We sell arc-welding cells from a catalogue to small and medium fabrication shops. Our customers weld frames, tanks and machine parts too large for a bench robot, and they can't find enough welders. We need a six-axis MIG welding arm, complete with stand, wire feeder, spool holder and torch. It works with our existing cabinet (220 V three-phase servo drives) and a 350 A welding source.

The torch must get in among clamps and stiffeners without its cable catching. Shops run two shifts amid fume and spatter, at 5 to 40 °C. They switch the cabinet off over holidays and expect to weld on return without setting the axes again. Two stations usually stand around one robot. A shop truck and a light crane put it in place.

| Target | Value |
|---|---|
| Yearly volume | 200 |
| Reach, waist axis to wrist centre | 2 m |
| Payload | 6 kg, centred up to 150 mm ahead of the tool face and 50 mm off its axis |
| Speed | first three axes 120°/s, wrist axes 250°/s, at least |
| Waist turn | at least 300° |
| Repeatability | ±0.1 mm |
| Torch cable | no loose loop ahead of the elbow for clamps to catch |
| Power lost | the arm holds its pose under full load |
| Control lost (ISO 10218-1) | first three axes stopped mechanically from full speed and load |
| Position memory, cabinet off | 30 days |
| Shoulder axis above floor | 0.85 to 1.1 m |
| Stand on the floor | at most 650 × 1,100 mm |
| Mass with stand and full spool | at most 450 kg |
| Tool face | ISO 9409-1-63-4-M6 |
| Wire | 1.2 mm, on 15 kg spools, ISO 544 S 300 |
| Works cost, without cabinet and source | about 9,000 dollars |

The designer's answer:

**The torch cable decides the wrist**

The cable is 18 mm thick and carries current, gas, wire and a signal pair. Slung over the forearm it would allow a simpler wrist, but it would catch on exactly the clamps the brief describes. So it runs through the arm. The feeder rides on the elbow, in line with the forearm, and the cable passes through J4, between the cheeks of an open fork, and through J6.

That takes the middle of both roll axes, so J4 and J6 get hollow strain wave units and their motors move aside. J4's motor lies beside the elbow barrel and drives by belt. The J5 and J6 motors lie across the fork, behind the wrist, each with a belt along one cheek. J6 continues through a shaft on the J5 axis, a mitre pair and a 21:44 spur pair. The price is a fork 222 mm wide over its covers, and a J6 motor that must turn along whenever J5 moves.

The cable's power pin has a 19 mm sleeve, so the way through the wrist is at least 20 mm wide throughout. The cable can then be drawn out without opening a gearbox. In the wrist it bends over an acetal bell mouth and runs on in a PTFE liner.

The conduit fills J4's bore, so the four wrist motor leads need their own way across. I bond them into a flat band coiled round the drum's neck. Over J4's 300° the coil breathes between about R 53 and R 72, inside a room of R 77.

**Two metres out, with no balancer**

I put J2 200 mm ahead of the waist, then 755 mm of upper arm, a 220 mm rise at the elbow and 1,025 mm to the wrist centre. Stretched, that is 200 + 755 + √(1,025² + 220²) = 2,003 mm. The long forearm keeps the bulky elbow outside the workpiece.

At J5 the payload sits 153 + 150 = 303 mm out: 6 × 9.81 × 0.303 = 18 N m. About 5 kg of wrist at 0.1 m adds 5. J5 is rated 34 N m. J4 sees the same 23 N m with the wrist bent square, and a few more from the off-centre fork and its motors, against 59. J6 needs 6 × 9.81 × 0.05 = 3 N m, against 25.

At J3 the payload gives 79 N m, the wrist 55 and some 18 kg of forearm at 0.6 m another 106. That is 240 N m, and perhaps 20 more for the elbow itself, against 410.

J2 carries everything, about 890 N m by my mass estimate, to be confirmed by weighing. A spring balancer or a parallel link would allow a smaller drive, but adds pivots and takes room behind the arm. A 14.3 N m motor through 125:1 at 80 % gives 1,430 N m, so I leave the balancer out. The same 3 kW motor serves J1, where 2,450 N m of peak torque brings the stretched arm to full speed in about a quarter of a second.

Repeatability of 0.1 mm at 2 m is about 10 seconds of arc. Every belt and separate gear pair therefore sits ahead of its reducer, which divides its play by at least 36. The first three axes get cycloidal reducers whose own bearings carry the joint.

**Nearly a full turn, and still a hard stop**

The harness rises through J1, so that reducer is hollow too, with its motor offset on a 28:80 gear pair.

The stretched arm carries about 830 J at full waist speed. A polyurethane block of 600 N/mm absorbs that in 53 mm, with 32 kN, so the block must be long: 140 mm. Two such blocks on a 150 mm radius take about 100°, and the lug 12°. A plain fixed stop would leave less than 250°. Instead, a lug under the turret picks up a loose iron stop in a milled track and carries it onto one block or the other. That leaves ±175° of working range. J2 and J3 turn less and meet fixed buffers.

**Metal and processes for 200 a year**

The cost aim rules out die-casting tools for every link, and milling hollow links from solid wastes most of the billet. I choose sand castings with 3 mm of machining stock and 1.5° of draft, machined only at seats and holes.

Base and turret are ductile iron, as they take the waist stop's 32 kN and their weight doesn't load J2. Every casting from the upper arm outward is A356 aluminium. An iron upper arm would weigh over two and a half times as much.

In the two long links strength is not the limit under the drives' own torque. If J2's whole 4,000 N m peak reached the upper arm's narrowest section, about 154 × 85 mm with 8 mm walls, bending would be 30 to 35 MPa. J3's 1,030 N m peak on the forearm tube (131 mm outside, 6 mm wall) is 15 MPa. Sand-cast A356-T6 yields at about 165 MPa and bears some 60 in fatigue. A buffer's blow may load the links harder, and is still open. Feeding the castings matters more: in each upper-arm hub two 20 mm ribs carry melt from the floor to the thick lid rim.

At J2 and J3 the reducer and the motor sit on opposite sides of one casting. The motor's pilot alone centres the input gear, so it is held within 0.03 mm of the reducer's pilot.

The stand is laser-cut S235 plate, welded, with its 20 mm top skimmed afterwards so that the base sits flat. Its feet point outward, which spreads the anchors. Flat covers are laser-cut, brackets are cut and bent, and shafts, spur gears and guide tubes are turned. Motors, reducers, belts, bearings, feeder and torch are bought.

**Leads, current and memory**

Two trunk cables plug into the base. The power connector's 40 A contacts carry J1 to J3, which peak at 36 A. Earth wires bridge J1, J2 and J3, so the earth there doesn't depend on bearings. Torch and feeder stand on phenolic laminate, with cupped bushes round their screws.

A small board under its own lid keeps the encoders' turn counts. It supplies 0.6 mA, or 0.43 Ah in 30 days, which one fresh AA lithium cell of about 2.4 Ah covers. There are two, so one can be changed while the other holds.

Welding lead, gas hose and feeder cable hang beside the upper arm to the floor. A clip on the arm takes their pull.

**Putting it together, and getting back in**

The J1 reducer goes into the turret and the base comes up from below. That unit is lowered onto two pins on the stand. The J1 motor and the J2 drive follow, then the upper arm, then the elbow, built complete on the bench. The forearm tube's rear screws are driven from inside, through its front mouth. Fork and wrist arrive as one unit. Harness, covers, feeder, spool and torch come last.

Each motor plate on the wrist axes slides to tension its belt. The lead band is renewed through a hatch in the elbow. Each axis has two slots that take one 8 mm gauge at zero.

**Against the brief**

Two changes named below, the limit switches and the cable chain, are not yet in the model that follows. Its release waits for both.

- Volume: sand casting and laser cutting suit 200 a year.
- Reach: met, 2,003 mm. An upper arm of 750 mm would give 1,998, which is 2 mm short. The 5 mm more also cover the limit switches named below, which may keep J3 up to 5° short of straight and so cost 2 mm.
- Payload: the holding torque is met by calculation on every axis, J2's on the mass estimate; bearing life at full load is to be tested.
- Speed: met; the slowest main axis is J2 at 135°/s, the slowest wrist axes J4 and J5 at 294°/s.
- Waist turn: met, 350° less the few degrees that the limit switches take.
- Repeatability: to be tested.
- Torch cable: met from the elbow to the fork and through J6. How far it bows out of the open fork near the ends of J5's travel is to be tested. The collision switch's short lead makes a small loop beside the torch, which stands 10 mm out from the sensor's head and could catch. A sleeve of coated glass cloth, strapped round the sensor's head and the torch's body, closes over it.
- Power lost: met by calculation. J2's brake holds 16 × 125 = 2,000 N m and J3's 12 × 81 = 972. The wrist brakes act through belts, so a broken belt frees that axis, and the torch can drop on a hand. So the manual has these belts changed every two years, which is about 8,000 hours on two shifts, and the torch propped before anyone reaches under it.
- Control lost: missed. J1 is worked out above for a drive that has been cut, and a motor still pushing would press the block further: out of control it can give 3 × 14.3 N m through 105:1 at 80 %, or 3,600 N m. That adds 24 kN at the lug, which makes it 106 mm and 64 kN. For J2's and J3's buffers the stroke, and the force on lugs and links, must be worked out before release. Hard-wired limit switches must cut each drive before its buffer is met, at the cost of a few degrees of travel. Their places, cams and leads on the three joints are to be worked out, and the angle at which each must trip for its drive to be dead at the buffer; then all three axes are to be tested. The wrist has software limits only.
- Position memory: met by calculation.
- Shoulder height: met, 969 mm.
- Stand: met, 550 × 964 mm over its feet.
- Mass: about 400 kg on the estimate, to which the cable chain adds; to be weighed.
- Placing by truck and crane: the turret has threads for two M12 eye bolts and, in the spool bracket's place, an M10, to lift the folded robot. Sling lengths and the load on each bolt are to be worked out, as is the truck's hold on the stand.
- Tool face, spool and wire: met, with four M6 on a 63 mm circle round a 40 mm recess, a 300 × 103 mm spool and a feeder for 0.8 to 1.6 mm wire.
- Cabinet and source: the motors are for 220 V and the torch for 350 A. The buyer has yet to confirm that the cabinet's drives give J1 and J2 12 A each, and 36 A at peak; the torch's maker, its duty cycle at 350 A.
- Fume, spatter and temperature: gaskets, a bulkhead and lip seals are in place; to be tested. The wrist's gear room has no breather, so its seals must hold the pressure of a warm wrist.
- Cost: not costed as a whole, which must be done against the 9,000 dollars before release. Sand castings, flat plate, shared motor sizes, catalogue drives and no balancer serve it.

Two weak spots remain. The supply leads lie loose on the floor and drag as the waist turns. There they can trip someone or chafe to bare copper. A safe way for them is missed until a rotary cable chain round the base carries them to the turret; its room past the connector box, the battery lid and the lowered upper arm is to be worked out. And J4 and J6 together can twist the torch cable by 370° over about 1.2 m, so its life needs a test and perhaps a limit on the sum of the two angles.

design.py (build123d, millimetres) builds the pieces and their assembly, and ends with product, the parts list, where each made piece names the folder of its shop programs. Its other words: bodies: what moves as one, the first standing still; joins: how the copies of a body hold; joints: a tree, each at 0 in the pose drawn; stops: copies that meet at the end of a range; couples: gears, screws, belts and cables; followers: pushed along until they touch; cables: drawn only; order: each copy with the way it comes from, and how far; show: about six seconds of the product at work; stands: false if it is held, hung or bolted down; mounted: what a wall, door or bench holds; yearly: how many are made in a year; spec: the ratings, loads, sizes and flows of such a product; drives: what moves each axis; tools: tool points with their payload; tolerances: datums, sizes and fits that matter, by piece. Part 1 of 7:

FILE: design.py
"""Six-axis MIG welding robot: 2 m reach, 6 kg, hollow wrist, on a welded pedestal."""
import math
from bisect import bisect
from collections import namedtuple
from contextlib import contextmanager
from functools import cache
from itertools import accumulate

from build123d import *


# ---------------------------------------------------------------- axes
# In each link's frame x points forward, y to the motors' side ("near") and z up.
SHOULDER_X, SHOULDER_Z = 200, 480  # J2 from the middle of the foot
ARM_LENGTH = 755  # J2 to J3
ROLL_Z = 220  # J3 to the forearm's axis
WRIST_X = 1025  # J3 to the wrist centre, along the forearm
POSE = {"J1": -97, "J2": 13.8, "J3": -6.8, "J4": 0, "J5": 83, "J6": 0}
LIMITS = {"J1": (-175, 175), "J2": (-85, 150), "J3": (-80, 80), "J4": (-150, 150), "J5": (-105, 130), "J6": (-220, 220)}  # J4 to J6 have no hard stops

# ---------------------------------------------------------------- shop standards
STOCK, DRAFT = 3, 1.5  # machining stock and draft of the castings
LEAD_IN, PLAY, PRESS = 0.6, 0.04, 0.03  # chamfer of a seat; a spigot under its bore; a pressed tube over it
SNUG = 0.01  # a bearing's journal (k5) or a dowel (m6) over its bore
PITCH = {3: 0.5, 4: 0.7, 5: 0.8, 6: 1, 8: 1.25, 10: 1.5, 12: 1.75, 16: 2}
CLEAR = {3: 3.4, 4: 4.5, 5: 5.5, 6: 6.6, 8: 9, 10: 11, 12: 13.5, 16: 18}
HEAD = {3: (5.5, 2.5), 4: (7, 3), 5: (8.5, 4), 6: (10, 5), 8: (13, 6), 10: (16, 8), 12: (18, 10), 16: (24, 14)}  # ISO 4762: head, key
DRILL_POINT = 140
CENTRE, HUB = [(0, 0)], "hub"
UP = (Align.CENTER, Align.CENTER, Align.MIN)
DOWN = (Align.CENTER, Align.CENTER, Align.MAX)


def polar(r, angle):
    return r * math.cos(math.radians(angle)), r * math.sin(math.radians(angle))


def ring(pcd, count, start=0):
    return [polar(pcd / 2, start + 360 * k / count) for k in range(count)]


def corners(x, y, about=(0, 0)):
    return [(about[0] + a * x, about[1] + b * y) for a, b in ((-1, -1), (1, -1), (1, 1), (-1, 1))]


def top(z, x=0, y=0):
    return Plane((x, y, z), (1, 0, 0), (0, 0, 1))


def under(z, x=0, y=0):
    return Plane((x, y, z), (1, 0, 0), (0, 0, -1))


def near(y, x=0, z=0):
    return Plane((x, y, z), (1, 0, 0), (0, 1, 0))


def far(y, x=0, z=0):
    return Plane((x, y, z), (1, 0, 0), (0, -1, 0))


def front(x, y=0, z=0):
    return Plane((x, y, z), (0, 1, 0), (1, 0, 0))


def back(x, y=0, z=0):
    return Plane((x, y, z), (0, 1, 0), (-1, 0, 0))


def flipped(spots):
    """The same holes, seen from the other side."""
    return [(x, -y) for x, y in spots]


# ---------------------------------------------------------------- bought drives
# A motor's name gives its rated torque and its highest speed.
Motor = namedtuple("Motor", "name frame length stack flange pilot pilot_h pcd screw shaft shaft_l key key_l grams")
MOTOR_3KW = Motor("AC servo motor 3 kW 220 V, 14.3 N m, 3000 rpm, brake 16 N m 24 V, absolute encoder, thermal protector", 130, 255, 100, 14, 110, 5, 145, 8, 22, 55, 6, 32, 14000)
MOTOR_1500W = Motor("AC servo motor 1.5 kW 220 V, 7.2 N m, 3500 rpm, brake 12 N m 24 V, absolute encoder, thermal protector", 130, 205, 55, 14, 110, 5, 145, 8, 22, 55, 6, 32, 9000)
MOTOR_400W = Motor("AC servo motor 400 W 220 V, 1.27 N m, 6000 rpm, brake 1.5 N m 24 V, absolute encoder, thermal protector", 60, 148, 60, 7, 50, 3, 70, 5, 14, 30, 5, 16, 1800)
MOTOR_200W = Motor("AC servo motor 200 W 220 V, 0.64 N m, 6000 rpm, brake 1.5 N m 24 V, absolute encoder, thermal protector", 60, 105, 30, 7, 50, 3, 70, 5, 14, 30, 5, 16, 1300)
SHAFT_COLLAR, END_SCREW, PLUG_REACH = 6, 6, 125  # large motors: the shaft's shoulder, the thread in its end, the plugs' ends

# Cycloidal reducers: the case seats on z = 0, reaches "above" toward the motor, and has its output face "below".
Cycloid = namedtuple("Cycloid", "name ratio flange thick pilot above below output case_pcd case_n case_m out_pcd out_n out_m web disc bore pinion crank_pcd o_ring")
WAIST = Cycloid("cycloidal reducer, hollow, size 100C, 36.75 to 1, 980 N m, with main bearings", 36.75, 250, 22, 199, 23, 50, 165, 228, 14, 10, 128, 12, 12, 24, 11, 72, 70, 118, 90)
SHOULDER = Cycloid("cycloidal reducer, size 160N, 125 to 1, 1600 N m, with main bearings", 125, 238, 22, 196, 60, 44, 160, 218, 16, 10, 124, 12, 12, 26, 15, 40, 22, 88, 50)
ELBOW = Cycloid("cycloidal reducer, size 42N, 81 to 1, 412 N m, with main bearings", 81, 159, 16, 128, 36, 32, 105, 145, 16, 6, 78, 9, 10, 20, 9, 38, 18, 60, 50)
PLANET_W, SLEEVE_D, INPUT_GEAR_L = 10, 35, 108  # planet gears; the input gear's sleeve, on which the lip seal runs, and its reach from the motor
CORD, CORD_ROOM, SEAL_WASHER = 3, 2.3, (6.7, 11, 1)  # O-rings between faces, squeezed 23 %; bonded seal M6
THIN_CORD, THIN_ROOM, THIN_GROOVE = 1.5, 1.15, 2  # the wrist's O-rings, squeezed as much, and their groove in a spigot
SCREW_RING_W, SCREW_RING_T = 20, 3  # steel rings that spread the carrier screws' load on aluminium

# Hollow strain wave units: the flange lies from z = 0 up, the output face looks up from a ground spigot, the input end down.
Wave = namedtuple("Wave", "name ratio flange thick pcd screw body depth out_z length bore shaft output spigot out_pcd out_n out_m input in_pcd in_m grams")
ROLL = Wave("strain wave reducer, hollow unit 32, 50 to 1, 76 N m, bore 36, output spigot 90 h6 x 4", 50, 147, 11, 132, 5, 115, 32.5, 25, 65.5, 36, 44, 97, 90, 72, 12, 5, 54, 45, 4, (3060, 900, 400))
BEND = Wave("strain wave reducer, hollow unit 20, 80 to 1, 34 N m, bore 21, output spigot 58 h6 x 4", 80, 95, 8, 84, 3, 74, 25.5, 19, 51.5, 21, 26, 62, 58, 46, 8, 4, 34, 27.5, 3, (938, 276, 120))
TWIST = Wave("strain wave reducer, hollow unit 25, 50 to 1, 39 N m, bore 29, output spigot 72 h6 x 4", 50, 115, 9, 102, 4, 90, 27.5, 21, 55.5, 29, 35, 76, 72, 57, 12, 4, 42, 35.5, 3, (1428, 420, 200))
WAVE_SCREWS, WAVE_INPUT_SCREWS = 12, 6
OUTPUT_SPIGOT, OUTPUT_PILOT = 4, 3  # the spigot's length, and the depth of the recess that centres a link on it


def input_end(unit):
    return unit.length - unit.out_z - 1


# HTD 5M belts, 9 wide
BELT_PITCH, BELT_W, BELT_LAND, BELT_BACK = 5, 9, 0.572, 1.168
GROOVE_DEPTH, GROOVE_ROOT, GROOVE_TIP, GROOVE_FLARE = 2.16, 1.6, 0.48, 7  # the pulleys' groove: its radii, and the lean of its flanks
MOTOR_TEETH, ROLL_TEETH, BEND_TEETH, TWIST_TEETH = 30, 40, 30, 20
ROLL_BELT, BEND_BELT, TWIST_BELT = 86, 185, 150  # teeth
PULLEY_HUB, PULLEY_RIM, PULLEY_FACE, PULLEY_GAP = 8, 1.5, 11, 8  # bought pulleys, and their distance from the motor's face
PULLEY_WEB = 8  # of the made pulleys, under their screws
BELT_PLANE = PULLEY_GAP + PULLEY_HUB + PULLEY_RIM + PULLEY_FACE / 2
PLATE_L, PLATE_W, PLATE_T, PLATE_SLOT = 100, 62, 5, 8  # slotted motor plate
PLATE_SPOTS, PLATE_HOOKS = corners(40, 14), [(-43, 0), (43, 0)]
MOTOR_WINDOW = (69, 63, 4.5)


def pitch_radius(teeth):
    return teeth * BELT_PITCH / (2 * math.pi)


def belt_span(belt, teeth):
    free = BELT_PITCH * (belt - (MOTOR_TEETH + teeth) / 2)
    return (free + math.sqrt(free**2 - 8 * (pitch_radius(MOTOR_TEETH) - pitch_radius(teeth)) ** 2)) / 4


# Hard stops are polyurethane buffers on cast lugs, met 2 degrees past the limits; each is to take its axis from full speed once the drive is cut, which still needs limit switches and a test
BUFFER_D, BUFFER_L, BUFFER_STUD, BUFFER_Y, LUG_Y = 50, 63, (10, 16), -138, -166  # J2 and J3: the buffer, where it lies, and the end of its lug
Stop = namedtuple("Stop", "x z way")  # the middle of a buffer's foot, and the way that it points


def beside(stop, by, radius=4):
    """A rounded corner of the face that a buffer stands on."""
    x, z = polar(by, stop.way + 90)
    return stop.x + x, stop.z + z, radius


def stop_face(stop):
    """It leans by the lug's draft."""
    out = Vector(polar(1, stop.way))
    return Plane((stop.x, BUFFER_Y, stop.z), z_dir=(out.X, -math.tan(math.radians(DRAFT)), out.Y))


# At each joint two milled slots line up at zero, where one straight gauge of 8 h6 goes into both
ZERO_SLOT = 8 + 2 * SNUG
ROLL_ZERO_R, TWIST_ZERO_R = 79, 58  # J4 and J6: both floors lie so far from the axis
ZERO_LUG_Y, ZERO_LUG_W, BEND_ZERO_R, ZERO_GAP = -69, 22, 80, 4  # J5: a lug on the far cheek and one on the wrist pass each other at this radius
DOWEL = (6, 16)
DOWEL_SLOT = 8  # long; it points at the spigot, so that the dowel only clocks its flange

# Cable clamps and earth points
BASE_CLIP_D, CLIP_D, DRESS_CLIP_D = 28, 19, 25  # each is smaller than its bundle, so that the rubber lining grips
CLIP_W, CLIP_LINER, CLIP_LEG = 15, 1.8, 2
LUG_T, LUG_L, LUG_TUBE = 1.7, 18, 5.5  # ring terminal M6


def clip_axis(d):
    """How far a clamp's leads lie beside its screw, and above its seat."""
    return d / 2 + 9.5, d / 2 + CLIP_LINER + 1


# Heavy-duty connectors: lengths of the flange, of the housing and of the cut-out, and the screws' places
Connector = namedtuple("Connector", "flange housing cutout spots")
SIZE_24B, SIZE_10B = Connector(140, 120, 112, corners(16, 65)), Connector(93, 73, 65, corners(16, 41.5))
SOCKET_W, CUTOUT_W, SOCKET_FLANGE, SOCKET_H, HOOD_H, SOCKET_DEPTH = 43, 35, 4, 28, 78, 18


# ---------------------------------------------------------------- pedestal
PEDESTAL_W, PEDESTAL_D, PEDESTAL_H, PEDESTAL_Y = 550, 770, 490, 60  # its middle lies behind J1
PEDESTAL_TOP, PEDESTAL_PLATE, PEDESTAL_FOOT = 20, 12, 125
GUSSET_X, GUSSET_H, GUSSET_L = 135, 415, 100
WALL_INSET = 8  # leaves a land for the weld
ANCHOR_SPOTS = [(x, 72) for x in (-205, 0, 205)]
SKIM, SKIM_SIZE, HAND_HOLE = 1, (480, 600, 4.5), 280  # the robot's seat, milled after welding, and the way to the base's underside
CLAMP_SPOTS = corners(PEDESTAL_W / 2 - 17, PEDESTAL_D / 2 - 60)  # hold it on the mill
BASE_Z = PEDESTAL_H - SKIM
LOCATOR, LOCATOR_SHANK, LOCATOR_SPOTS = (16, 13), (8, 12), ring(434, 2, 45)  # DIN 6321: a round pin and a flattened one

# ---------------------------------------------------------------- base (its back is +y)
BASE_R, BASE_H, BASE_WALL = 198, 132, 10
DECK_Z, DECK_T, WELL_Z = 100, 20, 97  # J1 output face, the deck under it and the floor round it
FIXTURE_SPOTS = [polar(156, a) for a in (40, 90, 140, 210, 270, 330)]  # hold it on the mill
FOOT_SPOTS, FOOT_T, FOOT_SPOTFACE = corners(180, 180), 22, 36
FOOT_OUTLINE = [(150, -58, 10), (292, -52, 26), (292, 52, 26), (150, 58, 10)]
BOX_W, BOX_Y, PANEL_Z = 240, 340, 66  # connector box
PANEL_WINDOW, PANEL_SIZE, PANEL_T = (184, 80, 12), (222, 108, 8), 5
PANEL_SPOTS = corners(102, 46) + [(0, -46), (0, 46)]
SOCKETS = {"Power": (SIZE_24B, Pos(-24, 0) * Rot(0, 0, 90)), "Encoder": (SIZE_10B, Pos(70, 0))}  # on the plate
BOARD_SIZE, BOARD_T, STANDOFF = (70, 74), 1.6, 12  # the battery board hangs under a lid of its own
BATTERY_Y, BATTERY_Z, BATTERY_LID, BATTERY_WINDOW, BATTERY_SPOTS = 279, 129, (112, 104, 8), (84, 82, 6.5), corners(49, 45)
BOARD_SPOTS, BOARD_PLUGS = corners(30.5, 32.5), [(-12, 29), (12, 29)]
CELL_YS, CELL_PEG = (2.5, -16), (23.25, -6)  # the two AA holders, and one of the pegs of each
SOCKET_SCREWS = [tuple((place * Pos(*spot)).position)[:2] for size, place in SOCKETS.values() for spot in size.spots]
# J1 turns too far for a fixed stop: the turret's lug takes a trailing stop along its track, onto one of two blocks
TRACK_R, TRACK_IN, TRACK_OUT, TRACK_PLAY, CURB_Z = 150, 126, 186, 0.15, 112
ARC_CUTTER = 20
LUG_W, LUG_MEETS, TRAIL, FINGER_Z = 32, 11, 8, 163  # the lug meets the finger 11 degrees short of the rear, and trails it by 8
# The stretched arm, its payload and the rotor carry 830 J at full speed; a block gives 600 N a mm, and takes that in 53 mm with 32 kN.
BLOCK, BLOCK_EDGE, BLOCK_TURN = (140, 46, 46), 8, 50
BLOCK_PIN, BLOCK_PIN_X, BLOCK_PIN_DEPTH = (10, 30), BLOCK[0] / 2 - 12, 14
CURB_PATH, WALL_PATH = TRACK_IN - TRACK_PLAY + ARC_CUTTER / 2, TRACK_OUT + TRACK_PLAY - ARC_CUTTER / 2
WALL_TURN = BLOCK_TURN + math.degrees(math.asin((BLOCK[0] - ARC_CUTTER - 1) / 2 / WALL_PATH))  # the wall is milled from abutment to abutment
ABUTMENT = [(BLOCK[0] / 2 + x, y, 3) for x, y in ((0, -43), (16, -55), (42, 2), (0, 27))]  # from the block's middle; it ties the curb to the wall
BASE_CLIP_AT, BASE_CLIP_Z = (30.5, 100), 52
BASE_EARTH, WAIST_DRAIN = (-32, 114), (0, -37.5)
WAIST_TUBE_D, WAIST_TUBE_BORE, WAIST_TUBE_TOP = 50, 44, 262

# ---------------------------------------------------------------- turret
SKIRT_R, SKIRT_Z, SKIRT_TOP, TIER_R, TIER_TOP, TURRET_WALL = 215, 135, 186, 203, 246, 8
WAIST_SEAT = DECK_Z + WAIST.below
GEAR_ROOM_R, GEAR_ROOM_TOP, WAIST_MOTOR_Z = 90, 235, 250
WAIST_MODULE, PINION_TEETH, GEAR_TEETH, GEAR_Z, GEAR_W = 2, 28, 80, 196, 18
WAIST_MOTOR_X = -WAIST_MODULE * (PINION_TEETH + GEAR_TEETH) / 2
GEAR_SPOTS, GEAR_WEB, GEAR_PILOT = ring(76, 6), 12, 58
GEAR_BEARING, GEAR_BEARING_Z, GEAR_BOSS = (60, 78, 10), 218, 96  # carries the centre gear's upper end
PINION_L, PINION_W, WASHER_T = 49.5, 22, 3
RING_R, RING_Y, COLUMN_Y, COLUMN_WALL = 128, 88, 83, 11
COLUMN = [(-178, 212, 14), (176, 212, 14), (SHOULDER_X, SHOULDER_Z, RING_R - 4, HUB), (64, 430, 30), (-178, 256, 14)]
COLUMN_ROOM = [(-184, 253, 8), (-30, 253, 8), (-10, 248, 8), (186, 248, 8), (278, 385, 8), (200, 468, 8), (40, 468, 30), (-184, 300, 30)]
RIB_X = 80
WEB_BOSS, NOSE = (-36, 276), [(196, 168, 3), (221, 168, 6), (221, 212, 10), (196, 226, 3)]  # a boss low on the near web; the skirt is thickened before the stop's lug
ARM_FACE_Y, MOTOR_SEAT_Y, MOTOR_WALL = -95, 34, 20  # J2 and J3: output face, motor's seat and the wall under it
SHOULDER_SEAT, ELBOW_SEAT = ARM_FACE_Y + SHOULDER.below, ARM_FACE_Y + ELBOW.below
INPUT_SEAL, INPUT_BORE, TUBE_SEAL = (SLEEVE_D, 52, 7), 42, (WAIST_TUBE_D, 72, 8)
SHOULDER_STOPS = [Stop(127, 280, 39), Stop(58, 323, 87)]
SHOULDER_LUG, LUG_WALL = [(28, 226, 8), (128, 226, 8), *(beside(stop, by, 8) for stop in SHOULDER_STOPS for by in (-33, 33))], 16
SHOULDER_MOTOR_TURN, ELBOW_MOTOR_TURN = 180, 78  # where their plugs point
HARNESS_PORT, TURRET_EARTH = (-8, 296, 44), (-64, 290)
GREASE_Z, WAIST_NIPPLE, WAIST_OUTLET, OUTLET_R = 248, (28, 52), (28, -52), 76  # grease goes in at a nipple and out at a plug
EYE_RING, EYE_PAD = (SHOULDER_X, 24), (-90, -128)  # M12 eye bolts here, and an M10 in the spool bracket's place, lift the folded robot
SPOOL_AT, SPOOL_YAW = (-130, 180, 452), 14  # where the spool's axis meets its bracket

# ---------------------------------------------------------------- upper arm
ARM_MID, ARM_WALL = -142, 8  # parting plane and wall
# along the arm; rear and front edge; far and near face; how full the section is
ARM_ROWS = [(-112, -112, 112, -198, -96, 5), (20, -111, 111, -198, -96, 5), (100, -101, 102, -196, -96, 5), (200, -100, 81, -191, -96, 5),
            (300, -110, 62, -186, -97, 5), (400, -112, 53, -183, -97, 5), (525, -105, 52, -181, -97, 5), (645, -92, 62, -181, -96, 5),
            (740, -83, 81, -182, -96, 5), (838, -83, 83, -182, -96, 5)]
ArmHub = namedtuple("ArmHub", "z reducer boss floor lid_y lid_d mouth lid_pcd")
ARM_HUBS = (ArmHub(0, SHOULDER, 196, -115, -202, 176, 146, 162), ArmHub(ARM_LENGTH, ELBOW, 140, -112, -186, 128, 100, 115))
LID_T, LID_SCREWS, RECESS = 2, 6, 3
HATCH_AT, HATCH_Y, HATCH, HATCH_MOUTH = (-28, 400), -190, (96, 250, 47), (66, 220, 32)
HATCH_SPOTS = corners(41, 70) + [(-41, 0), (41, 0), (0, -118), (0, 118)]
CLIP_POSTS, CLIP_Y, DRESS_POST, DRESS_Y = [(-44, 345), (-44, 455)], -122, (-66, 170), -198
ARM_EARTH, (CLIP_OFFSET, CLIP_HEIGHT) = (-44, 408), clip_axis(CLIP_D)
ARM_PORT, PORT_D, PORT_Y = (-22, 590), 35, -95
ZERO_BOSSES, ZERO_Y = [(-12, 152), (0, 645), (38, 152)], ARM_FACE_Y + RECESS  # for the gauge at J2 and J3, and for its holder
ARM_BOSSES = [(x, z + 42) for x, z in ZERO_BOSSES[::2]]  # a second pair, above the first
HORN, HORN_W = [(-50, 60, 6), (-144, 60, 6), (-144, 30, 14), (-72, -66, 6)], 60  # from J3; it meets the elbow's rear buffer
ARM_RIBS, RIB_T = [(-130, -52, 132), (42, 130, 132), (20, 100, 625)], 12  # behind the places that meet a buffer: from x to x, at z
FEED_RIBS, FEED_RIB_T, FEED_RIB_GAP = 2, 20, 7  # in each hub the melt feeds the lid's rim through ribs from the floor; they leave a gap for the driver beside the carrier screws' heads
FEED_PADS, FEED_PAD_Y = [(0, 210), (550, ARM_LENGTH)], -107  # from z to z the near wall is thicker inside, so that the hubs feed its bosses and ribs
HATCH_CHILLS, RIB_CHILLS = corners(35, 97) + [(-41, 0), (41, 0)], [(-72, -164), (62, -164)]  # chills lie on the hatch's rim and, at x and y, on the two lower ribs

# ---------------------------------------------------------------- elbow
ELBOW_R, ELBOW_NEAR, ELBOW_FAR, ELBOW_WALL, FEEDER_DECK = 96, 46, -80, 8, 106
ELBOW_STOPS = [Stop(108, 123, 182), Stop(155, 103, 253)]
ELBOW_LUG = [beside(ELBOW_STOPS[0], -30), beside(ELBOW_STOPS[0], 30), (120, 93, 4), beside(ELBOW_STOPS[1], -28), beside(ELBOW_STOPS[1], 30), (184, 128, 12), (150, 153, 12)]
ELBOW_SOCKET, ELBOW_EARTH, ELBOW_PAD_Y = (223, 162), (160, 192), -94  # the leads of J4 to J6 part here
ELBOW_WEB = [(0, 0, ELBOW_R - 2, HUB), (260, 120, 40), (260, 215, 14), (102, 215, 14), (102, FEEDER_DECK + 5, 14), (-118, 91, 19, HUB), (-66, 84, 10)]
ELBOW_ROOM = [(50, -70, 10), (252, 125, 32), (252, 200, 10), (110, 200, 10), (110, 97, 22), (50, 97, 10)]
SHELF, SHELF_Y = [(104, 82, 14), (222, 92, 14), (222, 150, 14), (104, 150, 14)], 100
LEAD_OUT_AT, LEAD_OUT_X, LEAD_HOLE, LEAD_BUSH = (72, 120), 219, 25, (4, 13, 7)  # the J4 motor's leads leave the housing; the bush's length, bore and neck
BARREL_X0, BARREL_X1, BARREL_R0, BARREL_R1 = 96, 265, 88, 84
ROLL_SEAT = 121  # upper face of the J4 unit's flange
ROLL_ORIGIN = ROLL_SEAT - ROLL.thick
ROLL_BEARING, ROLL_BEARING_X, FLOAT = (100, 125, 13), 250, 0.5  # support bearings float in their bores
DECK_SPOTS = corners(62, 28, (-30, -12))
CASE_X0, CASE_FLOOR, CASE_WALL = 54, 88, 7  # belt case
ROLL_MOTOR_DROP = 8
ROLL_MOTOR_Y, ROLL_MOTOR_Z = polar(belt_span(ROLL_BELT, ROLL_TEETH), -ROLL_MOTOR_DROP)
CASE_OUTLINE = [(0, 0, BARREL_R0 + 1, HUB), (194, -64, 24), (194, 27, 24)]
CASE_SPOTS = [polar(81, a) for a in (55, 125, 235, 305)]
CASE_LID_SPOTS = [polar(81, a) for a in (90, 180, 270)] + [(160, -60), (163, 27)]
ROLL_TUBE, ROLL_TUBE_LIP = (32, 28.3, 46), (26, 2)  # outside, bore, rear end; bore and length of the lip that stops the conduit
# The wrist's four leads cross J4 as a flat band, bonded side by side and heat-set to a coil round the drum's neck. It has a clamp at each end,
# and winds and unwinds like a spring: from 3.1 turns of R 53 to 2.3 of R 72, which is 10 to 14 lead diameters
WRIST_LEAD, BAND_R, BAND_TURNS = 5, 60, 2.75
BAND_CLAMP_W, BAND_CLAMP_T, BAND_OFFSET = 12, 2, 16  # a clamp's width and wall, and the band's middle beside its screw
DRUM_BAND_X, DRUM_CLAMP_Z, DRUM_FLAT, DRUM_PORT = 159, 7, 47, (23, 23, 4.5)  # the band lies on a flat of the neck, and goes in through a port behind its clamp
PORT_BEND, LEADS_MEET = 3 * WRIST_LEAD, (192, 238)  # the radius of that fixed bend; where along and round the conduit the leads reach it
FRAME_L, FRAME_T, FRAME_DROP = 31, 4, 12.5  # the socket's strain-relief frame: its reach, and its shelf's thickness and level under the socket's middle
BAND_ROOM_R, LINER_T, LINER_X = 78, 1, (143, 238)  # a slide strip keeps the coil off the cast wall
BAND_HATCH_AT, BAND_HATCH, BAND_COVER = (188, ROLL_Z + 26), (100, 48, 4), (122, 70, 12)  # the band is clamped and wound on through a hatch in the far side
BAND_COVER_SPOTS = corners(50, 30) + [(0, -30), (0, 30)]

# ---------------------------------------------------------------- forearm
DRUM_X0, DRUM_HUB, DRUM_CORE, DRUM_FACE, DRUM_R = ROLL_ORIGIN + ROLL.out_z, 13, 26, BARREL_X1 + 2, 82
DRUM_END, DRUM_TURN = DRUM_X0 - OUTPUT_PILOT, 7.5  # the leads come in between two of its screws
DRUM_SPOTS = ring(ROLL.out_pcd, ROLL.out_n, DRUM_TURN)
TUBE_X0, TUBE_X1, TUBE_R, TUBE_WALL, TUBE_FLANGE = 345, 560, 65.5, 6, 14
TUBE_R0, TUBE_R1, TUBE_FLARE = 78, 80, 36
TUBE_SPIGOT, TUBE_SPOTS, TUBE_DOWEL = (120, 4), ring(144, 8, 22.5), [(70, 0)]
REAR_SPIGOT, REAR_BORE, REAR_SPOTS, TUBE_MOUTH = 88, 78, ring(102, 8, 22.5), 113  # the rear screws are driven from inside, through the front mouth
SCALLOP_D, SCALLOP_PCD = 40, 173
CHEEK_Y, CHEEK_FLOOR, PAD_Y, SPLIT_Y, COVER_H, COVER_WALL = 60, 67, 73, 84, 26, 4.5  # widths
FORK_SIDE = [(566, -42, 22), (760, -12, 1000), (968, -38, 60), (WRIST_X, 0, 64, HUB), (945, 52, 120), (800, 92, 300), (720, 107, 300), (600, 104, 60), (566, 88, 22)]
FORK_COVER = [(570, 10, 22), (715, 10, 400), (968, -34, 60), (WRIST_X, 0, 60.5, HUB), (945, 48, 120), (800, 88, 300), (720, 103, 300), (603, 100, 50), (570, 85, 22)]
FORK_GAP = [(578, -95, 8), (1115, -95, 30), (1115, 118, 30), (808, 118, 8), (762, 14, 14), (612, 14, 14), (594, 21, 8), (578, 21, 3)]
FORK_ROOM = [(578, 27, 3), (595, 27, 14), (613, 20, 8), (757, 20, 8), (786, 86, 8), (720, 100, 250), (601, 97, 40), (578, 84, 10)]
BULKHEAD_X, BULKHEAD_T, LEAD_WINDOW, LEAD_WINDOW_AT = 570, 8, (36, 18, 8), (-15, 38)  # shuts the forearm against the arc; its window opens to the motors' room only
CONDUIT, CONDUIT_X, TIE_XS = (28, 24), (ROLL_TUBE[2] + ROLL_TUBE_LIP[1], 590), (380, 490)  # the torch cable's own way from J4 to the open fork; the leads are tied to it
TIE_W, TIE_T, TIE_HEAD, TIE_R, TIE_SPREAD = 4.8, 1.3, (8, 5.6, 7.9), (CONDUIT[0] + WRIST_LEAD) / 2, (27, 9, -9, -27)  # degrees from the middle of the four leads
GASKET_T, GASKET_W, GASKET_EYE, GASKET_RING = 1.5, 5.5, 15, (4, 8, 1)  # foam under the covers, squeezed a third: steel rings in its eyes take the screws' force
COVER_Y = SPLIT_Y + GASKET_RING[2]
WRIST_MOTOR_Z = 54
BEND_MOTOR_X = WRIST_X - math.sqrt(belt_span(BEND_BELT, BEND_TEETH) ** 2 - WRIST_MOTOR_Z**2)
TWIST_MOTOR_X = WRIST_X - math.sqrt(belt_span(TWIST_BELT, TWIST_TEETH) ** 2 - WRIST_MOTOR_Z**2)
COVER_SPOTS, COVER_SEAT = [(578, 54), (800, 36), (921, 17), (1079, 0)], 12
PLUG_WINDOW, PLUG_WINDOW_XS = (40, 50, 8.5), {"near": 722, "far": 636}  # each reaches the plugs of the other cheek's motor

# ---------------------------------------------------------------- wrist (x along J6, y along J5)
EAR_NEAR, EAR_FAR, EAR_R, EAR_BORE, EAR_FLOOR, SLOT_Y = 40, -52, 41, 58, 29, 16
BEND_BOSS_Y = EAR_NEAR + OUTPUT_PILOT + 1.5
BEND_ORIGIN = EAR_NEAR + BEND.out_z
BEND_SEAT = BEND_ORIGIN - BEND.thick
WRIST_R, WRIST_X0, TWIST_SEAT, WRIST_FLOOR = 57.5, 64, 115, 67
SPUR_MODULE, LAY_TEETH, SPUR_TEETH, SPUR_W = 1, 21, 44, 9
LAY_Y = -SPUR_MODULE * (LAY_TEETH + SPUR_TEETH) / 2
SPUR_X = TWIST_SEAT - input_end(TWIST) - SPUR_W
MITRE_TEETH, MITRE_BACK, MITRE_FACE, MITRE_HUB, MITRE_SCREW = 20, 21, 4.3, 16, 17.5  # module 1; distances from the apex
SMALL_BEARING, CROSS_BEARING, TRUNNION_LAND = (8, 22, 7), (10, 22, 6), 10  # 608, 6900, and the land between the two in the trunnion
SHIM, CROSS_SEAL, SEAL_LEDGE = (8, 14, 0.5), (9, 18, 7), 1  # DIN 988, chosen to set each mitre gear's mesh; the seal in the land, and the ledge that it is pressed to
LAY_BEARING_X, SHAFT_TIP, FLAT_R, COLLAR_R = 34.5, 9, 3.5, 5.75
SPACER_L = LAY_BEARING_X - MITRE_BACK - SHIM[2]
LAY_PAIR, BEARING_PAIR = 2 * SMALL_BEARING[2] + SPACER_L, CROSS_BEARING[2] + TRUNNION_LAND + SMALL_BEARING[2]
CAP_D, CAP_Y, CAP_T, CAP_LEDGE = 56, -18, 4, 53.5  # closes the gear room toward the cable slot; the grease presses it onto its ledge
WRIST_FILL, WRIST_VENT_Y, GREASE_WAY = (72, 20), -34, (-26, -17)  # grease goes in by the spur gears, through a passage and out past the mitre gears
TRUNNION_BEARING, TRUNNION_BEARING_Y, INPUT_BEARING_Y = (40, 52, 7), -66, -55.5
TRUNNION_SPOTS, TRUNNION_FLANGE, CARRIER_SPOTS, CARRIER_FLANGE = ring(66, 4, 45), 5, ring(83, 6, 30), 5
TRUNNION_END = EAR_FAR - INPUT_BEARING_Y + BEARING_PAIR
TRUNNION_SPIGOT, TRUNNION_O_RING, TWIST_O_RING, FLANGE_O_RING = 6, 55, 92, 43  # the spigot's length; the bores of the O-rings at the gear room's three joints
CROSS_SEAT = LAY_Y - INPUT_BEARING_Y  # along the cross shaft: the inner bearing, then the seal's track and the cone that leads its lip on
SEAL_TRACK, SEAL_CONE = (CROSS_SEAT + CROSS_BEARING[2], CROSS_SEAT + CROSS_BEARING[2] + SEAL_LEDGE + CROSS_SEAL[2]), 1.5
FLANGE_X, FLANGE_R, FLANGE_SKIRT, FLANGE_WEB = 153, 61, 125, 6.5
FLANGE_T = FLANGE_X - TWIST_SEAT - TWIST.out_z
TOOL_SPOTS, TOOL_PIN, TOOL_SPIGOT, TOOL_RECESS, TOOL_DEPTH = ring(63, 4), [polar(31.5, 45)], 80, 40, 6  # ISO 9409-1-63-4-M6
FLANGE_SPOTS = [polar(TWIST.out_pcd / 2, a + b) for a in range(0, 360, 90) for b in (-15, 15)]
TWIST_TUBE, TWIST_SEAL = (25, 22, 58), (25, 35, 7)  # outside, bore, rear end; the gear room's seal runs on it
TWIST_SEAL_X = WRIST_FLOOR - TWIST_SEAL[2] - 0.5
# In the wrist the torch cable touches plastic only: it bends over a bell mouth, whose collar the seal holds, and runs on in a liner
CABLE_BORE, BELL_D, BELL_X, BELL_COLLAR, BELL_RADIUS, BELL_FLARE = 20, 31, 33, 1.5, 60, 18
TWIST_LIP, TWIST_COLLAR = 1, 2  # the collar is sunk under the tool's recess
TWIST_COLLAR_X = FLANGE_X - TOOL_DEPTH - TWIST_COLLAR
INSULATOR_T, INSULATOR_SPIGOT, ADAPTER_D, ADAPTER_L, ADAPTER_SEAT = 6, 3.5, 82, 27, 11
SENSOR_PCD, SENSOR_PIN_TURN = 68, 22.5
SENSOR_FLANGE, SENSOR_SPIGOT, SENSOR_SPOTS, SENSOR_PIN, SENSOR_DOWEL = (80, 6), (36, 4), ring(SENSOR_PCD, 4, 45), [polar(SENSOR_PCD / 2, SENSOR_PIN_TURN)], (4, 10)  # the dowel clocks the bent neck
BUSH_HOLE, BUSH_L, BUSH_D, BUSH_T, BUSH_CUP, BUSH_WASHER = 8.5, 13, 15, 3, 12, 1.6  # cupped bushes keep the screws of torch and feeder off the welding circuit
TORCH_X = FLANGE_X + INSULATOR_T + ADAPTER_L
BELLOWS_X, CABLE_SEAT, HOLDER_X, GRIP_X, NECK_NUT_X = (8, 66), 60, 106, 170, 205  # from the torch's seat
NECK_X, NECK_STRAIGHT, NECK_RADIUS, NECK_BEND, NECK_END, NOZZLE_L = 228, 36, 100, 20, 46, 66
GAS_BORE, DIFFUSER_Z, DIFFUSER_HOLE = 7, 23, 4  # way for wire and gas through the torch

# ---------------------------------------------------------------- wire supply
BRACKET_T, BRACKET_BEND, BEND_K = 6, 8, 0.43
BEND_ALLOWANCE = math.pi / 2 * (BRACKET_BEND + BEND_K * BRACKET_T)
FEEDER_X0, FEEDER_X1, FEEDER_Y, FEEDER_TOP, FEEDER_PAD = -200, 10, 58, 325, 14
FEEDER_Z = FEEDER_DECK + BRACKET_T + FEEDER_PAD
FEEDER_SPOTS = corners(72, 68, (-95, 0))
FEED_ROLLS = [(-95, 241), (-62, 196), (-128, 196)]
SPOOL_D, SPOOL_W, SPOOL_BORE, SPOOL_CORE, SPOOL_GAP, GUARD_T = 300, 103, 51, 186, 18, 3
SPOOL_TAB, SPOOL_FOOT_SPOTS, CONDUIT_AT = 180, [(22, 46), (66, 56)], (-175, 52)
SPOOL_THREAD, SPOOL_NUT, SPOOL_PIN, WIRE_D, COUPLING_L = 50, 18, (44.5, 0), 286, 30
FEEDER_FOOT, FEEDER_WALL, FEEDER_OUTLET, FEEDER_INLET = 5, 4, 14, 26
POWER_PIN, PIN_SLEEVE, PIN_SOCKET, PIN_SCREW_X = (16, 48), (19, 40), 24, -14  # the torch cable's end, which passes the wrist's bore; its socket and clamp screw
SIGNAL_AT, SIGNAL_DEPTH, SIGNAL_TAIL, SIGNAL_PLUG_L, SIGNAL_LEAD = (-14, ROLL_Z + 40), 4, 12, 43, 3  # M8 socket in the feeder's far wall, for the collision switch; its plug passes the wrist ahead of the pin
PIGTAIL, PIGTAIL_SLOT = 1.5, (3.5, 12)  # thickness of the flat twin lead, 3 wide; width and length of its slot in the pin's sleeve
VALVE_L, VALVE_H = 26, 46  # gas valve behind its port, and its coil's top above the port
FEEDER_PORTS = {"control": (-20, 300), "gas": (-30, 176), "welding": (-8, 150)}  # y and z on its back

# ---------------------------------------------------------------- places
def at(frame, plane, turn=0):
    return frame * plane.location * Rot(0, 0, turn)


def on_motor_shaft(on_belt, belt, teeth):
    """At the motor's face, z along its shaft, with the pulley's grooves on the belt's teeth."""
    return on_belt * Pos(belt_span(belt, teeth), 0, -BELT_PLANE) * Rot(0, 0, belt % 2 * 180 / MOTOR_TEETH)


FLIP = Rot(180, 0, 0)
ON_BASE = Pos(0, 0, BASE_Z)
ON_TURRET = ON_BASE * Rot(0, 0, POSE["J1"] - 90)
ON_ARM = ON_TURRET * Pos(SHOULDER_X, 0, SHOULDER_Z) * Rot(0, POSE["J2"], 0)
ON_ELBOW = ON_ARM * Pos(0, 0, ARM_LENGTH) * Rot(0, POSE["J3"], 0)
ON_BARREL = ON_ELBOW * Pos(0, 0, ROLL_Z)
ON_FOREARM = ON_BARREL * Rot(POSE["J4"], 0, 0)
ON_WRIST = ON_FOREARM * Pos(WRIST_X, 0, 0) * Rot(0, POSE["J5"], 0)
ON_FLANGE = ON_WRIST * Rot(POSE["J6"], 0, 0)
ON_TORCH = at(ON_FLANGE, front(TORCH_X))
ON_NOZZLE = ON_TORCH * Pos(0, NECK_RADIUS, NECK_X + NECK_STRAIGHT) * Rot(-NECK_BEND, 0, 0) * Pos(0, -NECK_RADIUS, NECK_END)
ON_SIDES = [Pos(0, PEDESTAL_Y) * Rot(0, 0, turn) * Pos(0, PEDESTAL_D / 2 - 2 * WALL_INSET - PEDESTAL_PLATE) for turn in (0, 180)]  # inner edges of the feet
ON_PANEL = at(ON_BASE, near(BOX_Y, 0, PANEL_Z))
ON_SOCKET = {**{name: ON_PANEL * Pos(0, 0, PANEL_T) * place for name, (_, place) in SOCKETS.items()}, "Elbow": at(ON_ELBOW, far(ELBOW_PAD_Y, *ELBOW_SOCKET))}
FRAME_SHELF = Plane((4 - BAND_OFFSET, -FRAME_DROP, BAND_CLAMP_W / 2 - SOCKET_DEPTH - FRAME_L), (1, 0, 0), (0, 1, 0))  # at the clamp's screw
ON_BAND_CLAMPS = [at(ON_FOREARM, far(-DRUM_FLAT, DRUM_BAND_X - BAND_OFFSET, DRUM_CLAMP_Z)), at(ON_SOCKET["Elbow"], FRAME_SHELF)]
ON_BAND_COVER, ON_SIGNAL = at(ON_ELBOW, far(ELBOW_PAD_Y, *BAND_HATCH_AT)), at(ON_ELBOW, far(-FEEDER_Y, *SIGNAL_AT))
ON_BATTERY = at(ON_BASE, top(BATTERY_Z, 0, BATTERY_Y))
ON_BOARD = at(ON_BATTERY, under(-STANDOFF))
BLOCK_PLANES = [Plane((*polar(TRACK_R, 90 - side * BLOCK_TURN), WELL_Z), (*polar(side, -side * BLOCK_TURN), 0), (0, 0, 1)) for side in (1, -1)]  # x toward the abutment
BLOCK_PINS = [tuple(plane.from_local_coords((BLOCK_PIN_X, 0)))[:2] for plane in BLOCK_PLANES]
ON_BUFFER = [frame * stop_face(stop).location for frame, stops in ((ON_TURRET, SHOULDER_STOPS), (ON_ELBOW, ELBOW_STOPS)) for stop in stops]
SPOOL_PLANE = Plane(SPOOL_AT, (*polar(1, SPOOL_YAW), 0), (*polar(1, SPOOL_YAW + 90), 0))
SPOOL_FOOT = Plane((*SPOOL_AT[:2], WAIST_MOTOR_Z), SPOOL_PLANE.x_dir, (0, 0, 1))
ON_SPOOL = at(ON_TURRET, SPOOL_PLANE)
ON_CONDUIT = at(ON_SPOOL, far(-SPOOL_TAB, *CONDUIT_AT))
ON_CLIPS = [at(ON_ARM, far(CLIP_Y, *spot), 180) for spot in CLIP_POSTS]
ON_BASE_CLIP, ON_DRESS_CLIP = at(ON_BASE, under(BASE_CLIP_Z, *BASE_CLIP_AT)), at(ON_ARM, far(DRESS_Y, *DRESS_POST))
ON_EARTH = {"base": at(ON_BASE, under(BASE_CLIP_Z, *BASE_EARTH), -90), "turret": at(ON_TURRET, far(-RING_Y, *TURRET_EARTH), 90),
            "upper arm": at(ON_ARM, far(CLIP_Y, *ARM_EARTH), -90), "elbow": at(ON_ELBOW, far(-RING_Y, *ELBOW_EARTH), 180)}

ON_MOTOR = {"J1": at(ON_TURRET, top(WAIST_MOTOR_Z, WAIST_MOTOR_X)), "J2": at(ON_TURRET, near(MOTOR_SEAT_Y, SHOULDER_X, SHOULDER_Z), SHOULDER_MOTOR_TURN),
            "J3": at(ON_ELBOW, near(MOTOR_SEAT_Y), ELBOW_MOTOR_TURN), "J4": at(ON_BARREL, front(CASE_FLOOR, ROLL_MOTOR_Y, ROLL_MOTOR_Z), 90),
            "J5": at(ON_FOREARM, far(PAD_Y, BEND_MOTOR_X, WRIST_MOTOR_Z)), "J6": at(ON_FOREARM, near(-PAD_Y, TWIST_MOTOR_X, WRIST_MOTOR_Z))}
ON_PLATE = {"J4": ON_MOTOR["J4"] * Rot(0, 0, -90) * FLIP, "J5": ON_MOTOR["J5"] * FLIP, "J6": ON_MOTOR["J6"] * FLIP}
ON_CASE = {"J1": at(ON_TURRET, top(WAIST_SEAT)), "J2": at(ON_TURRET, near(SHOULDER_SEAT, SHOULDER_X, SHOULDER_Z)), "J3": at(ON_ELBOW, near(ELBOW_SEAT)),
           "J4": at(ON_BARREL, front(ROLL_ORIGIN)), "J5": at(ON_FOREARM, far(BEND_ORIGIN, WRIST_X)), "J6": at(ON_WRIST, front(TWIST_SEAT), 15)}
ON_OUTPUT = {"J1": at(ON_BASE, top(WAIST_SEAT), 15), "J2": at(ON_ARM, near(SHOULDER_SEAT)), "J3": at(ON_ARM, near(ELBOW_SEAT, 0, ARM_LENGTH)),
             "J4": at(ON_FOREARM, front(ROLL_ORIGIN), DRUM_TURN), "J5": at(ON_WRIST, far(BEND_ORIGIN), 22.5), "J6": at(ON_FLANGE, front(TWIST_SEAT), 15)}
BEND_BELT_TURN = math.degrees(math.atan2(-WRIST_MOTOR_Z, BEND_MOTOR_X - WRIST_X))
TWIST_BELT_TURN = math.degrees(math.atan2(WRIST_MOTOR_Z, TWIST_MOTOR_X - WRIST_X))
ON_BELT = {"J4": at(ON_BARREL, back(CASE_FLOOR - BELT_PLANE), ROLL_MOTOR_DROP), "J5": at(ON_FOREARM, near(PAD_Y + BELT_PLANE, WRIST_X), BEND_BELT_TURN),
           "J6": at(ON_FOREARM, far(-PAD_Y - BELT_PLANE, WRIST_X), TWIST_BELT_TURN)}
ON_SHAFT = {"J4": on_motor_shaft(ON_BELT["J4"], ROLL_BELT, ROLL_TEETH), "J5": on_motor_shaft(ON_BELT["J5"], BEND_BELT, BEND_TEETH),
            "J6": on_motor_shaft(ON_BELT["J6"], TWIST_BELT, TWIST_TEETH), **{axis: ON_MOTOR[axis] * FLIP for axis in ("J1", "J2", "J3")}}
ON_PULLEY = {axis: place * Pos(0, 0, -PULLEY_FACE / 2) for axis, place in ON_BELT.items()}
MITRE_TURN = (TWIST_BELT_TURN + POSE["J5"] - 180 / MITRE_TEETH) % (360 / MITRE_TEETH)  # teeth meet gaps from here on
ON_CROSS = at(ON_FOREARM, far(LAY_Y, WRIST_X), TWIST_BELT_TURN)
ON_LAY = at(ON_WRIST, front(0, LAY_Y), -MITRE_TURN)
ON_SPUR = at(ON_WRIST, back(SPUR_X + SPUR_W), -(180 + MITRE_TURN * LAY_TEETH) / SPUR_TEETH)
ON_CENTRE_GEAR = at(ON_TURRET, top(GEAR_Z), 180 / GEAR_TEETH)
WRIST_PORTS = [far(EAR_FAR, *WRIST_FILL), back(-EAR_R - 1, WRIST_VENT_Y)]
ON_GREASE_PLUGS = [at(ON_TURRET, top(GREASE_Z, *WAIST_OUTLET)), *(ON_MOTOR[axis] * Pos(0, -OUTLET_R) for axis in ("J2", "J3")), at(ON_BASE, under(DECK_Z - DECK_T, *WAIST_DRAIN)),
                   *(at(ON_WRIST, port.offset(-0.7)) for port in WRIST_PORTS)]
Slot = namedtuple("Slot", "axis plane length depth")  # along the plane's x

ZERO_SLOTS = {
    "Base": [Slot("J1", top(BASE_H, -TRACK_OUT - STOCK), 24, 8)],
    "Turret": [Slot("J1", Plane((0, TURRET_WALL / 2 - SKIRT_R, SKIRT_Z), (0, 1, 0), (0, 0, -1)), 20, 6),
               Slot("J2", Plane((SHOULDER_X + ZERO_BOSSES[0][0], -RING_Y, SHOULDER_Z + RING_R - 5), (0, 0, 1), (0, -1, 0)), 22, 8)],
    "Upper arm": [Slot(axis, Plane((x, ZERO_Y, z), (0, 0, 1), (0, 1, 0)), 36, 3) for axis, (x, z) in zip(("J2", "J3"), ZERO_BOSSES)],
    "Elbow housing": [Slot("J3", Plane((ZERO_BOSSES[1][0], -RING_Y, 8 - ELBOW_R), (0, 0, 1), (0, -1, 0)), 26, 8),
                      Slot("J4", far(-BARREL_R1, BARREL_X1 - 3, ROLL_Z), 20, BARREL_R1 - ROLL_ZERO_R)],
    "Roll drum": [Slot("J4", Plane((-DRUM_R, 0, DRUM_FACE + 3), (0, 0, 1), (-1, 0, 0)), 22, DRUM_R - ROLL_ZERO_R)],
    "Fork": [Slot("J5", far(ZERO_LUG_Y, WRIST_X + BEND_ZERO_R - 6), 20, 5)],
    "Wrist body": [Slot("J5 and J6", far(ZERO_LUG_Y, (BEND_ZERO_R + TWIST_SEAT) / 2), TWIST_SEAT - BEND_ZERO_R + 14, -ZERO_LUG_Y - TWIST_ZERO_R)],
    "Tool flange": [Slot("J6", Plane((-FLANGE_R, 0, 0), (0, 0, 1), (-1, 0, 0)), 32, FLANGE_R - TWIST_ZERO_R)],
}

# ================================================================ modelling features
# Machined features are kept in a feature tree, from which the pieces' programs are written.
Feature = namedtuple("Feature", "kind name plane spots shape size")
FEATURES = []


def sink(kind, name, plane=Plane.XY, spots=CENTRE, shape=None, **size):
    FEATURES.append(Feature(kind, name, plane, spots, shape, size))


@contextmanager
def machining():
    """Cuts the features of its block from the open BuildPart."""
    first = len(FEATURES)
    yield
    add([f.plane.location * Pos(*spot) * f.shape for f in FEATURES[first:] if f.shape for spot in f.spots], mode=Mode.SUBTRACT)


def revolved(profile, plane=Plane.XY):
    """A round body about the plane's normal, from corners (radius, height) or (radius, height, fillet)."""
    with BuildPart() as body:
        with BuildSketch(Plane.XZ) as half:
            Polygon(*[p[:2] for p in profile], align=None)
            for r, z, edge in (p for p in profile if len(p) > 2):
                fillet(half.vertices().sort_by_distance((r, z, 0))[0], edge)
        revolve(axis=Axis.Z)
    return plane * body.part


def chamfered(profile):
    """Corners (radius, height, chamfer) as plain corners."""
    out = []
    for before, p, after in zip(profile[-1:] + profile[:-1], profile, profile[1:] + profile[:1]):
        ends = (before, after) if len(p) > 2 else ()
        out += [tuple(p[i] + (q[i] - p[i]) * p[2] / math.dist(p[:2], q[:2]) for i in (0, 1)) for q in ends] or [p]
    return out


def turned(profile, rounded=False):
    """The turned body about z, from corners (radius, height) or (radius, height, edge); the edges are chamfered or rounded."""
    profile = profile if rounded else chamfered(profile)
    sink("turned", "profile", profile=profile)
    add(revolved(profile))


def trimmed(name, profile, inside=False, end=1):
    """Turns a casting along z to the open profile, which starts at its upper (1) or lower (-1) end."""
    side, beyond = 0 if inside else 100, profile[0][1] + 20 * end
    swarf = revolved([(profile[0][0], beyond), *profile, (side, profile[-1][1]), (side, beyond)])
    sink("trimmed", name, shape=swarf, profile=profile, inside=inside, end=end)


def groove(name, d, z, width, out_to):
    sink("groove", name, shape=revolved([(d / 2, z), (d / 2, z + width), (out_to / 2, z + width), (out_to / 2, z)]), d=d, z=z, width=width, out_to=out_to)


def ring_groove(name, plane, d, width):
    """A circlip's groove in a bore, above the plane."""
    sink("ring groove", name, plane, shape=Solid.make_cylinder(d / 2, width), d=d, width=width)


def keyway(width, reach, length):
    sink("keyway", "keyway", shape=Solid.make_box(reach, width, length, top(0, 0, -width / 2)), width=width, reach=reach, length=length)


def faced(name, plane):
    sink("faced", name, plane)
    add(Solid.make_cylinder(1200, 20, plane), mode=Mode.SUBTRACT)


def seat(name, plane, d, depth=0, spots=CENTRE, fit=False, above=10):
    """A round seat, bore or counterbore below the plane; a fit has a lead-in."""
    mouth = [(d / 2, -LEAD_IN), (d / 2 + LEAD_IN, 0), (0, 0)] if fit else [(d / 2, above), (0, above)]
    sink("seat", name, plane, spots, revolved([(0, -depth), (d / 2, -depth), *mouth]), d=d, depth=depth, fit=fit)


def pocket(name, plane, length, width, radius, depth=0, above=10, spots=CENTRE, fit=False):
    with BuildPart() as room:
        with BuildSketch(Plane.XY.offset(-depth)):
            RectangleRounded(length, width, radius)
        extrude(amount=depth + above)
    sink("pocket", name, plane, spots, room.part, length=length, width=width, radius=radius, depth=depth, fit=fit)


def arc_slot(name, plane, r, middle, half, depth=0, above=0):
    """On an arc about the plane's origin, half so many degrees to each side of its middle."""
    with BuildPart() as room:
        with BuildSketch(Plane.XY.offset(-depth)):
            SlotArc(Edge.make_circle(r, start_angle=middle - half, end_angle=middle + half), ARC_CUTTER)
        extrude(amount=depth + above)
    sink("arc slot", name, plane, CENTRE, room.part, r=r, angles=(middle - half, middle + half), depth=depth)


def drill_shape(d, depth, mouth=()):
    tip = d / 2 / math.tan(math.radians(DRILL_POINT / 2))
    return revolved([(0, -depth - tip), (d / 2, -depth), *(mouth or [(d / 2, 0), (0, 0)])])


def drilled(name, plane, spots, d, depth):
    sink("drilled", name, plane, spots, drill_shape(d, depth), d=d, depth=depth)


def reamed(name, plane, spots, d, depth, lead=1.5):
    """The drill goes further by lead."""
    sink("reamed", name, plane, spots, drill_shape(d - 0.2, depth + lead, [(d / 2 - 0.1, -depth), (d / 2, -depth), (d / 2, 0), (0, 0)]), d=d, depth=depth, lead=lead)


def tapped(name, plane, spots, m, depth, through=False, pitch=None):
    """A thread at its major diameter, over a core hole that goes two pitches deeper."""
    pitch = pitch or PITCH[m]
    core, depth = m - pitch, depth + 2 * pitch * through
    shape = drill_shape(core, depth + 2 * pitch, [(core / 2, -depth), (m / 2, -depth), (m / 2, 0), (0, 0)])
    sink("tapped", name, plane, spots, shape, m=m, pitch=pitch, depth=depth)


def o_ring_seat(name, plane, bore):
    seat(name, plane, bore + 2 * CORD, CORD_ROOM, above=1)


def zero_slots(piece):
    for slot in ZERO_SLOTS[piece]:
        pocket(f"{slot.axis} zero slot", slot.plane, slot.length, ZERO_SLOT, 3.5, slot.depth, 4, fit=True)


def holes(plane, spots, d, depth):
    """Plain holes in a bought part."""
    with Locations(plane), Locations(*spots):
        Cylinder(d / 2, depth, align=DOWN, mode=Mode.SUBTRACT)


def boss(plane, spots, d, length, mode=Mode.ADD):
    """Drafted bosses that end on the plane."""
    with Locations(plane), Locations(*spots):
        Cone(d / 2 + length * math.tan(math.radians(2)), d / 2, length, align=DOWN, mode=mode)


def outline(spots, inset=0):
    """A closed outline of lines and arcs, anticlockwise: (x, y, r) is a corner rounded by r, (x, y, r, HUB) a circle that it wraps."""
    rings = [(Vector(s[0], s[1]), s[2] if len(s) > 3 else 0) for s in spots]
    normals, arcs = [], []
    for (a, ra), (b, rb) in zip(rings, rings[1:] + rings[:1]):
        heading = math.atan2((b - a).Y, (b - a).X) + math.asin((ra - rb) / (b - a).length)
        normals.append(Vector(math.sin(heading), -math.cos(heading)))
    for spot, (centre, _), n0, n1 in zip(spots, rings, normals[-1:] + normals[:-1], normals):
        bulge = 1 if len(spot) > 3 or n0.cross(n1).Z > 0 else -1
        r = bulge * max(spot[2] - bulge * inset, 1)
        if len(spot) == 3:
            centre = centre - (n0 + n1) * ((inset + r) / (1 + n0.dot(n1)))
        middle = (n0 + n1).normalized() * (-1 if bulge * n0.cross(n1).Z < 0 else 1)
        arcs.append([centre + n * r for n in (n0, middle, n1)])
    return Face(Wire([e for a, b in zip(arcs, arcs[1:] + arcs[:1]) for e in (Edge.make_three_point_arc(*a), Edge.make_line(a[2], b[0]))]))


def flipped_outline(spots):
    return [(s[0], -s[1], *s[2:]) for s in spots[::-1]]


def oblong(length, width, radius, about=(0, 0)):
    return [(*p, radius) for p in corners(length / 2, width / 2, about)]


def drafted(spots, plane, below, above, edge=0, inset=0):
    """A body on an outline in the parting plane, with draft both ways and rounded ends."""
    with BuildPart() as body:
        for reach, way in ((below, -1), (above, 1)):
            if reach:
                half = Solid.extrude_taper(outline(spots, inset), (0, 0, reach), DRAFT)
                half = half.fillet(edge, half.faces().sort_by(Axis.Z)[-1].edges()) if edge else half
                add(half if way > 0 else half.mirror(Plane.XY))
    return plane * body.part
